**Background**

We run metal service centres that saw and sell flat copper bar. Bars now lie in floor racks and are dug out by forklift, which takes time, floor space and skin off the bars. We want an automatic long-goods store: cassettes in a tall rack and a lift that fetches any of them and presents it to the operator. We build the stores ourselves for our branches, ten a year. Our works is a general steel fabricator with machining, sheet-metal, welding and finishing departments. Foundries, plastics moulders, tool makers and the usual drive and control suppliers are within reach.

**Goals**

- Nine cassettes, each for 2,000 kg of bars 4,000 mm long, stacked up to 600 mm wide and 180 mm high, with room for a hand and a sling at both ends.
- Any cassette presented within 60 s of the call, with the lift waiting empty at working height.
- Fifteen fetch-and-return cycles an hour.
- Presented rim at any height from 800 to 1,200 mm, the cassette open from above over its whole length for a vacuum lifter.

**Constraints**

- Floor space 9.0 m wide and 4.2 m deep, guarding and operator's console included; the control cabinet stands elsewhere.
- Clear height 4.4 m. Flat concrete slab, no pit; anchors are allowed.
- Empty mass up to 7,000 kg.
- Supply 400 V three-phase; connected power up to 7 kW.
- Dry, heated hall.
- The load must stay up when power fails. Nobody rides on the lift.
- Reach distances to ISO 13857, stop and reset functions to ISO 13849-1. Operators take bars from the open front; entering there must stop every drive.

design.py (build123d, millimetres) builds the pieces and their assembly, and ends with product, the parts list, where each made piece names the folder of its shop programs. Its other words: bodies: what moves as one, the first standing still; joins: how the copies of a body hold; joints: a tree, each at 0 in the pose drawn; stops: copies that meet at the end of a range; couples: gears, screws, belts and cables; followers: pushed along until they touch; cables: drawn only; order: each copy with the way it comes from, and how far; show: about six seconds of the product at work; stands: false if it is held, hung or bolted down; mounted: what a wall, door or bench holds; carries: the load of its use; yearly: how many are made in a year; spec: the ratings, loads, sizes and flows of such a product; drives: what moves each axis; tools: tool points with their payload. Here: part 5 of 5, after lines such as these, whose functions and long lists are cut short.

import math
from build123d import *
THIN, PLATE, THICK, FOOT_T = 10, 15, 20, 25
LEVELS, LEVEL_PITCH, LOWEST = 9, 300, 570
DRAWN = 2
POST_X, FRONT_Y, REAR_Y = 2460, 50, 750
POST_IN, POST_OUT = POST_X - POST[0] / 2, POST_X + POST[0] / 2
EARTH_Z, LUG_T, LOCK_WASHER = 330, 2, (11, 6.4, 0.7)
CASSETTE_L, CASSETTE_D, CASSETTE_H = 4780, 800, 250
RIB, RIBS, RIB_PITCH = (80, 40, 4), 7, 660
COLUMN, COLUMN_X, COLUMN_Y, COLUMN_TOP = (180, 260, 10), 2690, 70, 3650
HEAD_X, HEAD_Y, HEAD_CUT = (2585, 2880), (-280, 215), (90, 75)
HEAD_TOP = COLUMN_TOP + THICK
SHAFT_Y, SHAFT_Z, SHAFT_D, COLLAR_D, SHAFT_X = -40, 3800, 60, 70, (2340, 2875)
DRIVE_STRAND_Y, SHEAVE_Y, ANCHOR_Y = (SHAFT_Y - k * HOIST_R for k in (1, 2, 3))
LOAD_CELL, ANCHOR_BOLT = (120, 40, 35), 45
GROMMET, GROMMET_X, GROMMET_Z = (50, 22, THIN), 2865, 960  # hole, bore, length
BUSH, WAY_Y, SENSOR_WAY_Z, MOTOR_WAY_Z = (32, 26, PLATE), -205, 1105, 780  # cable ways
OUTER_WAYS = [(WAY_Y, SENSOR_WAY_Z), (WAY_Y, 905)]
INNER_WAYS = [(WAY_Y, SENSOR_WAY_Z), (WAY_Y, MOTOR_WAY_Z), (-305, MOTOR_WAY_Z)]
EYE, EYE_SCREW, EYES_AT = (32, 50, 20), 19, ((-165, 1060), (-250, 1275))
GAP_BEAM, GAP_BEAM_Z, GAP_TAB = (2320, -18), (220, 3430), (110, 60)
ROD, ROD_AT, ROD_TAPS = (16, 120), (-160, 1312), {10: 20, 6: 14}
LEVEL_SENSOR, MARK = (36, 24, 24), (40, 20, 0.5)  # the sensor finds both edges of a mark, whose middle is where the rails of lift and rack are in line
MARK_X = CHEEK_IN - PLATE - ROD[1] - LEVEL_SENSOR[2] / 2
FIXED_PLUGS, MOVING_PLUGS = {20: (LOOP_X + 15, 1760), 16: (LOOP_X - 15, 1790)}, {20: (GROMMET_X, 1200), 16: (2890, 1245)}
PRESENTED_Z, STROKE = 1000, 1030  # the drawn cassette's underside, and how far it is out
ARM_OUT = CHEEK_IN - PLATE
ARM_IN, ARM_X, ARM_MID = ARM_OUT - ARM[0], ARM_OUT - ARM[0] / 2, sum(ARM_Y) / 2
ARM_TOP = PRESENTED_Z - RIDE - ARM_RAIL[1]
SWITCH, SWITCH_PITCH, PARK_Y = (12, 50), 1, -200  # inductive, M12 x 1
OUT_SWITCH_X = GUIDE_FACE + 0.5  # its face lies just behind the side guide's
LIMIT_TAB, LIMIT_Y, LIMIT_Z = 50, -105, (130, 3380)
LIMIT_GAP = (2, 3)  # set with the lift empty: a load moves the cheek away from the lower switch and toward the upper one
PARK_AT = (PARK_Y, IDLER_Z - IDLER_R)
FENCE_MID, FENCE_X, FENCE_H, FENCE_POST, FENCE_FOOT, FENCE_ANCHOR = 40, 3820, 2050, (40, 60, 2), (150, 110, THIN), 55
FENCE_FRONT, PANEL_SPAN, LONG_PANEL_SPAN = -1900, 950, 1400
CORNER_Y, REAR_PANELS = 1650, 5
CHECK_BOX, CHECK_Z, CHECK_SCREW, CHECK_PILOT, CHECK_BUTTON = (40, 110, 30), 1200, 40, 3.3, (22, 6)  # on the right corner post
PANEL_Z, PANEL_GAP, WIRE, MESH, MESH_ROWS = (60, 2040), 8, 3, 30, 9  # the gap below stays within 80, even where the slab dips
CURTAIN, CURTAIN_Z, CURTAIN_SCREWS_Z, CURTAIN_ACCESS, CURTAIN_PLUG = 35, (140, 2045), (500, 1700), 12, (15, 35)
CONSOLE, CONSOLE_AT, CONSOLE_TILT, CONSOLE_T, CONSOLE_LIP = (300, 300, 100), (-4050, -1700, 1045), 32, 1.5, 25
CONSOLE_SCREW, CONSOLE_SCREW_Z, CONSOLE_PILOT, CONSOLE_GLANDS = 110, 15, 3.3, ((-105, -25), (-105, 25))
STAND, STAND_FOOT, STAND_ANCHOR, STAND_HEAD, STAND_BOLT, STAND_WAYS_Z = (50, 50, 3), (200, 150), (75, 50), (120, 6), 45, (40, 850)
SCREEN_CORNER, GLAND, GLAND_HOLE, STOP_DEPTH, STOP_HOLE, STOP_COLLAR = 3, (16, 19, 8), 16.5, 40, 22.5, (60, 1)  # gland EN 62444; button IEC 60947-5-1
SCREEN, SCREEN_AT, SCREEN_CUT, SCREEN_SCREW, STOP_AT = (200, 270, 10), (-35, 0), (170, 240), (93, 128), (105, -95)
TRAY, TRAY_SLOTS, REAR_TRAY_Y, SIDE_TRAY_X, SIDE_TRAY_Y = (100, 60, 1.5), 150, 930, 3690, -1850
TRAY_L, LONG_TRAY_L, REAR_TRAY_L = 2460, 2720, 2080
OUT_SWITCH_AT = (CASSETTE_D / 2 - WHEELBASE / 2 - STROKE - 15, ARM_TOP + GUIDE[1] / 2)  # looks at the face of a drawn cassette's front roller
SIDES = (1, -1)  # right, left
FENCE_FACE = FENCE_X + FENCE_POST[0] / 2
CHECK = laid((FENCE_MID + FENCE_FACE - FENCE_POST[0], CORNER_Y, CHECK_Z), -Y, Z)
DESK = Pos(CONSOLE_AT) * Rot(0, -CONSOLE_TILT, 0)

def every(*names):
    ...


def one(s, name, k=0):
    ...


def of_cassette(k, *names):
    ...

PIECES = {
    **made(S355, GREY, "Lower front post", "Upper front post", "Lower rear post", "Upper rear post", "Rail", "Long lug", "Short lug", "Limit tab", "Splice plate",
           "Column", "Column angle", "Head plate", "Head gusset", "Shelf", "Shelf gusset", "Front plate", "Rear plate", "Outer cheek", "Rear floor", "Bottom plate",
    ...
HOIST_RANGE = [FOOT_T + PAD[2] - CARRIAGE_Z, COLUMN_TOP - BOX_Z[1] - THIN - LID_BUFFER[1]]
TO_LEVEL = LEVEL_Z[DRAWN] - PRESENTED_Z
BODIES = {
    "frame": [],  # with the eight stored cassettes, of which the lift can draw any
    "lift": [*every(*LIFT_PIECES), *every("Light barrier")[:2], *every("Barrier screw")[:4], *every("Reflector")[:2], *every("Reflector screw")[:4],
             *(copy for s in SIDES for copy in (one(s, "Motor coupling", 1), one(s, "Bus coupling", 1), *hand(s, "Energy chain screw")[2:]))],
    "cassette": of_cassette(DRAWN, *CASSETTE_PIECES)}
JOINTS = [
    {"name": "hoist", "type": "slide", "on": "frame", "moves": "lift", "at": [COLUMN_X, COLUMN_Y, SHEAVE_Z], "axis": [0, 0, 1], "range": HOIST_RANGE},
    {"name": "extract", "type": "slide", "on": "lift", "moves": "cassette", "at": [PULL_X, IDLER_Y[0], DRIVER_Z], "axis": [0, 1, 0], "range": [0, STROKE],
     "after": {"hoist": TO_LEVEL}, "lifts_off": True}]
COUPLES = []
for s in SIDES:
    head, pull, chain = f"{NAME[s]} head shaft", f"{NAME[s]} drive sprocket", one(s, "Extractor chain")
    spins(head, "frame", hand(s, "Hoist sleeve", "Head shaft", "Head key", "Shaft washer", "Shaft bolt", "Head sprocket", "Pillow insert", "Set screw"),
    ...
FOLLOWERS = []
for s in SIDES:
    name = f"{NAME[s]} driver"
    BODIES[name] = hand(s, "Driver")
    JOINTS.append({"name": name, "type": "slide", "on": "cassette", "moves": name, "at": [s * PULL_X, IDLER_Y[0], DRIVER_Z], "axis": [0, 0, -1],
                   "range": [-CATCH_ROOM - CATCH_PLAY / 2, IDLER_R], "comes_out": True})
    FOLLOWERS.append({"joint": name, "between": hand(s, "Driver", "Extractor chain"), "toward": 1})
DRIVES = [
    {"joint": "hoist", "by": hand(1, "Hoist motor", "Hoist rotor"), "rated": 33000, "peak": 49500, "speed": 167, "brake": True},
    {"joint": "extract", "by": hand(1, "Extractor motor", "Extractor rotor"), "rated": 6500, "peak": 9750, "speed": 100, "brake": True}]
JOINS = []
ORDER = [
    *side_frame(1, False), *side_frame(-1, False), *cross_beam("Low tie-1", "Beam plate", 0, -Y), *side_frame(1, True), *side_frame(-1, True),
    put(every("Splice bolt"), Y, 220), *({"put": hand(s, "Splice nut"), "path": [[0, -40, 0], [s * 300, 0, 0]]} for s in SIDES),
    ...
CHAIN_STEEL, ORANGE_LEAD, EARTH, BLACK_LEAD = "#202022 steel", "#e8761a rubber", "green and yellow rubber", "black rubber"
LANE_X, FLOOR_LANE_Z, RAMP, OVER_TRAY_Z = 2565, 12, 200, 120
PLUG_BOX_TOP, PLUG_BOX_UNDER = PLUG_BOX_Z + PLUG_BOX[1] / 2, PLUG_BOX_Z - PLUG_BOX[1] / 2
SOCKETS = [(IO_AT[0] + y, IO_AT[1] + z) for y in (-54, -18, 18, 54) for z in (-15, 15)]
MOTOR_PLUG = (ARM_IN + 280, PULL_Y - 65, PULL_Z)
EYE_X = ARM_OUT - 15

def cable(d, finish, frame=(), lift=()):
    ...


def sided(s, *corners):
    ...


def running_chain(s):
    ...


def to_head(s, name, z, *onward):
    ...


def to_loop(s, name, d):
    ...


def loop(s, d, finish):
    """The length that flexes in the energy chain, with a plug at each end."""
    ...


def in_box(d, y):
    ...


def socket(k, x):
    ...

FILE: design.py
def side_cables(s):
    """The cables of one column, carriage and arm."""
    (_, low_way), (_, inner_way, wing_way), down_y = OUTER_WAYS, INNER_WAYS, 260
    if s > 0:
        out = [(GROMMET_X, down_y, GROMMET_Z), (GROMMET_X, -420, GROMMET_Z, 200), (2900, -650, 690, 120), (2700, *MOTOR_PLUG[1:], 200)]
    else:
        out = [(GROMMET_X, down_y, low_way[1]), (GROMMET_X, *low_way), (2740, *low_way), (2660, *inner_way), (2520, *inner_way), (2520, *wing_way), (2690, *wing_way, 150),
               (2800, -440, 660, 120), (2810, -620, 670, 110), (2680, *MOTOR_PLUG[1:], 200)]
    near, park, mark, far, drawn = [(WAY_Y + 7 * math.sin(k * math.tau / 5), SENSOR_WAY_Z - 7 * math.cos(k * math.tau / 5)) for k in range(5)]  # side by side in the bushes
    (near_y, near_z), (far_y, far_z), top = *EYES_AT, ARM_TOP + 3
    sensors = [
        [(ARM_IN - 5 + SWITCH[1], *PARK_AT), (2470, *PARK_AT), (2470, -115, PARK_AT[1]), (2470, -115, top), (2470, park[0], top), (2535, park[0], top), (2535, *park)],
        [(OUT_SWITCH_X + SWITCH[1], *OUT_SWITCH_AT), (2480, *OUT_SWITCH_AT), (2480, -860, top), (2480, drawn[0], top), (2535, drawn[0], top), (2535, *drawn)],
        [(MARK_X, ROD_AT[0] - LEVEL_SENSOR[0] / 2, ROD_AT[1]), (MARK_X, mark[0], ROD_AT[1]), (EYE_X, mark[0], ROD_AT[1]), (EYE_X, *mark)],
        [(EYE_X, far_y + EYE[0] / 2, far_z), (EYE_X, far[0], far_z), (EYE_X, *far)],
        [(EYE_X, near_y - EYE[0] / 2, near_z), (EYE_X, near[0], near_z), (EYE_X, *near)]][:5 if s > 0 else 3]
    cell_z, cell_x = HEAD_TOP + 6, HEAD_X[0] + 8
    return [
        cable(16, ORANGE_LEAD, to_head(s, "hoist", SHAFT_Z - 40)), cable(8, BLACK_LEAD, to_head(s, "encoder", SHAFT_Z)),
        cable(6, BLACK_LEAD, to_head(s, "load", cell_z, (cell_x, HEAD_Y[1] + 30, cell_z), (cell_x, ANCHOR_Y, cell_z), (COLUMN_X - LOAD_CELL[0] / 2, ANCHOR_Y, cell_z))),
        cable(12, ORANGE_LEAD, to_loop(s, "extractor", 20)), loop(s, 20, ORANGE_LEAD), cable(12, ORANGE_LEAD, lift=sided(s, *in_box(20, down_y), *out, MOTOR_PLUG)),
        cable(8, BLACK_LEAD, to_loop(s, "bus", 16)), loop(s, 16, BLACK_LEAD), cable(8, BLACK_LEAD, lift=sided(s, *in_box(16, SOCKETS[7][0]), *socket(7, MOVING_PLUGS[16][0]))),
        cable(4, BLACK_LEAD, to_head(s, "limit", 3440, (2548, 660, 3440), *from_limit_switch(1, 3440)[::-1])),
        *(cable(4, BLACK_LEAD, lift=sided(s, *corners, (x, *corners[-1][1:]), *socket(k, x))) for k, (corners, x) in enumerate(zip(sensors, range(2870, 2910, 8))))]


def from_fence(s, x, lane, box_x):
    """Along a side tray, and the rear tray or the floor, to the underside of the connector box."""
    end, over, box_y, z = SIDE_TRAY_Y + LONG_TRAY_L, TRAY[1] + 10, REAR_Y + 35, 200 if s > 0 else OVER_TRAY_Z
    corner = [(x, end - RAMP, FLOOR_LANE_Z), (x, end - 20, over), (x, lane, over), (x - RAMP, lane, FLOOR_LANE_Z)] if s > 0 else [(x, lane, FLOOR_LANE_Z, 150)]
    return [*corner, (box_x + s * RAMP, lane, FLOOR_LANE_Z), (box_x, lane, z), (box_x, box_y, z), (box_x, box_y, PLUG_BOX_UNDER)]


def from_console(k, start, x, lane, box_x):
    gland, y = CONSOLE_GLANDS[k], CONSOLE_AT[1] + 9 * (k - 0.5)
    low, high = STAND_WAYS_Z
    return [*((DESK * Pos(p)).position for p in (*start, (*gland, -70))), (CONSOLE_AT[0] - 90, y, high), (CONSOLE_AT[0], y, high), (CONSOLE_AT[0], y, low),
            (FENCE_MID - FENCE_X, y, low), (x, y, OVER_TRAY_Z), (x, y + RAMP, FLOOR_LANE_Z), *from_fence(-1, x, lane, box_x)]  # under the mesh, then over the tray's side


def from_curtain(s, x, lane, box_x):
    under = FENCE_MID + s * (FENCE_FACE - FENCE_POST[0] - CURTAIN / 2)
    return [(under, FENCE_FRONT, CURTAIN_Z[0] - CURTAIN_PLUG[1]), (under, FENCE_FRONT, 75), (x, FENCE_FRONT, FLOOR_LANE_Z), *from_fence(s, x, lane, box_x)]


def from_limit_switch(k, z):
    """Round its tab and along the side frame."""
    end, beside = ARM_OUT - LIMIT_GAP[k] - SWITCH[1], POST_OUT + 6
    return [(end, LIMIT_Y, LIMIT_Z[k]), (end - 25, LIMIT_Y, LIMIT_Z[k]), (end - 25, -80, z), (beside, -50, z), (beside, 620, z)]


def across(x, lane, box_y, z):
    """From the right side frame, along the rear tray, to the underside of the connector box."""
    return [(x, lane, OVER_TRAY_Z), (x - RAMP, lane, FLOOR_LANE_Z), (RAMP - 2535, lane, FLOOR_LANE_Z), (-2535, lane, z), (-2535, box_y, z), (-2535, box_y, PLUG_BOX_UNDER)]


def from_check_button(x, lane, box_y, z):
    """Down the corner post, along the end panel's lowest wire, and into the rear tray."""
    plug, mesh_x = (CHECK * Pos(0, -CHECK_BOX[1] / 2 - CURTAIN_PLUG[1], CHECK_BOX[2] / 2)).position, FENCE_MID + FENCE_FACE - WIRE
    along = [(plug.X, CORNER_Y), (mesh_x, CORNER_Y - RAMP), (mesh_x, lane + RAMP)]
    return [plug, *((*at, PANEL_Z[0]) for at in along), *across(x, lane, box_y, z)]


# Electrics. The cabinet (isolator, breakers, four inverter channels, braking resistors, brake relays, PLC, safety controller) stands
# on its own and is left out; its leads end at the connector box on the left rear post. The cable ties aren't drawn
#   Rails: 400 V three-phase, 32 A, from the cabinet's isolator; 24 V DC, 10 A, from its power supply.
#   Earth runs in each power cable, and a 10 mm2 wire bonds the rack at its stud. Each motor's thermal protector trips its inverter channel.
#   Hoist motors (6.5 A, 10 A peak) and their brakes: an 11 A inverter channel and a brake relay each; 16 mm cable, 4 x 2.5 + 2 x 1 mm2.
#   Hoist encoders (absolute): the same channels' encoder inputs; 8 mm cable.
#   Extractor motors (1.1 A, 1.7 A peak), their brakes and encoders: a 2.5 A channel and a brake relay each; 12 mm hybrid cable, 4 x 1.5 mm2 and pairs.
#   The extractor and bus cables reach each carriage through its energy chain, as a length of their own with a plug at each end.
#   On each carriage: driver parked, cassette out and the level sensor, on the right one also two light barriers across the lift; 4 mm leads to the
#     input module, 8 mm bus cable to the PLC. Each side is levelled on its own mark to 1.5 mm, and held there while the cassette crosses.
#   Load cells above the chain anchors: safety controller; 6 mm leads. A slack or broken chain (under 1 kN), an overload (over 8.5 kN),
#     or a step of 1 kN on one side during travel stops both hoists.
#   Overtravel switches, above and below on each side, on two channels, and the upright light barrier at the foot: safety controller; 4 mm leads.
#   Light curtain (sender and receiver) and signal lamp: safety controller and PLC output; 6 mm leads.
#   Touch panel: 24 V and network; 8 mm cable. Stop button: two channels to the safety controller; 8 mm cable.
#   Check button on the right corner post, from where the way behind the rack is in view: safety controller; 4 mm lead.
#   The stop button and the light curtain take the torque off all four drives and drop their brakes. They stay off until the operator has pressed
#     the check button and, within 20 s, outside the fence and with the bay in view, resets the safety controller at the touch panel (ISO 13849-1).
FOOT_EYE_Z, LAMP_X, LAMP_Y = GAP_BEAM_Z[0] + THIN / 2 + EYE[2] / 2, FENCE_MID + FENCE_X, FENCE_FRONT + 35
CABLES = [
    *(line for s in SIDES for line in (*running_chain(s), *side_cables(s))),
    cable(8, BLACK_LEAD, from_console(0, [(*CONSOLE_GLANDS[0], CONSOLE[2] - 45)], -3620, 895, -2595)),
    cable(8, BLACK_LEAD, from_console(1, [(*STOP_AT, CONSOLE[2] - STOP_DEPTH), (*STOP_AT, 28), (50, CONSOLE_GLANDS[1][1], 36), (*CONSOLE_GLANDS[1], 36)], -3635, 910, -2586)),
    cable(6, BLACK_LEAD, from_curtain(-1, -3680, 925, -2577)), cable(6, BLACK_LEAD, from_curtain(1, 3760, 971, -2545)),
    cable(6, BLACK_LEAD, [(LAMP_X, LAMP_Y, FENCE_H + 60), (LAMP_X, LAMP_Y + 35, FENCE_H + 60), (LAMP_X, LAMP_Y, FENCE_H - 60), (LAMP_X, LAMP_Y, OVER_TRAY_Z),
                      (3740, LAMP_Y + 60, OVER_TRAY_Z), (3740, LAMP_Y + 60 + RAMP, FLOOR_LANE_Z), *from_fence(1, 3740, 951, -2535)]),
    cable(4, BLACK_LEAD, from_check_button(3700, 966, 770, 180)),
    cable(6, EARTH, [(-POST_OUT - 4.5, 695, PLUG_BOX_UNDER), (-POST_OUT - 4.5, 695, EARTH_Z), (-POST_OUT - 4.5, REAR_Y - 33, EARTH_Z)]),
    cable(4, BLACK_LEAD, sided(-1, *from_limit_switch(0, 200), (2540, 700, 200), (2540, 700, PLUG_BOX_UNDER))),
    cable(4, BLACK_LEAD, [*from_limit_switch(0, 200), (POST_OUT + 6, 860, 200), *across(2400, 976, 712, 290)]),
    cable(4, BLACK_LEAD, [(GAP_BEAM[0], GAP_BEAM[1] + EYE[0] / 2, FOOT_EYE_Z), (GAP_BEAM[0], 100, FOOT_EYE_Z), (POST_IN - 10, 150, FOOT_EYE_Z), (POST_IN - 10, 600, FOOT_EYE_Z),
                      (2200, 620, OVER_TRAY_Z), *across(2200, REAR_TRAY_Y, 800, 220)])]

product = {
    "name": "Automatic long-goods store with nine cassettes",
    "yearly": 10,
    "pieces": PIECES,
    "bodies": BODIES,
    "joins": JOINS,
    "joints": JOINTS,
    "stops": [
        {"joint": "hoist", "at": HOIST_RANGE[0], "between": ["Bottom plate-1", "Floor pad-1"]},
        {"joint": "hoist", "at": HOIST_RANGE[1], "between": ["Lid buffer-1", "Head plate-1"]},
        {"joint": "extract", "at": 0, "between": [of_cassette(DRAWN, "Cassette beam")[0], "Arm buffer-1"]},
        {"joint": "extract", "at": STROKE, "between": [of_cassette(DRAWN, "Cassette roller")[1], one(1, "Rail buffer", DRAWN)]}],
    "couples": COUPLES,
    "followers": FOLLOWERS,
    "drives": DRIVES,
    "tools": [{"on": of_cassette(DRAWN, "Rib")[RIBS // 2], "at": [0, CASSETTE_D / 2 - STROKE, PRESENTED_Z + RIB[1]], "payload_kg": 2000}],
    "cables": CABLES,
    "order": ORDER,
    "show": [
        {"move": {"hoist": TO_LEVEL}, "seconds": 0.6}, {"move": {"extract": STROKE}, "seconds": 1.3}, {"move": {"extract": 0}, "seconds": 1.3},
        {"move": {"hoist": TO_LEVEL + LEVEL_PITCH}, "seconds": 0.8}, {"move": {"hoist": TO_LEVEL - 2 * LEVEL_PITCH}, "seconds": 1.3}, {"move": {"hoist": 0}, "seconds": 0.8}],
    "carries": [{"on": of_cassette(k, "Rib"), "newtons": 19620} for k in (DRAWN, LEVELS - 1)],
    "stands": False,
    "mounted": every("Front foot", "Rear foot", "Rack anchor", "Fence foot", "Rear fence foot", "Fence anchor", "Stand foot", "Stand anchor",
                     "Rear tray", "Right tray", "Left tray"),
    "spec": {"grams": 5900000, "volts": 400, "watts": 7000},
}
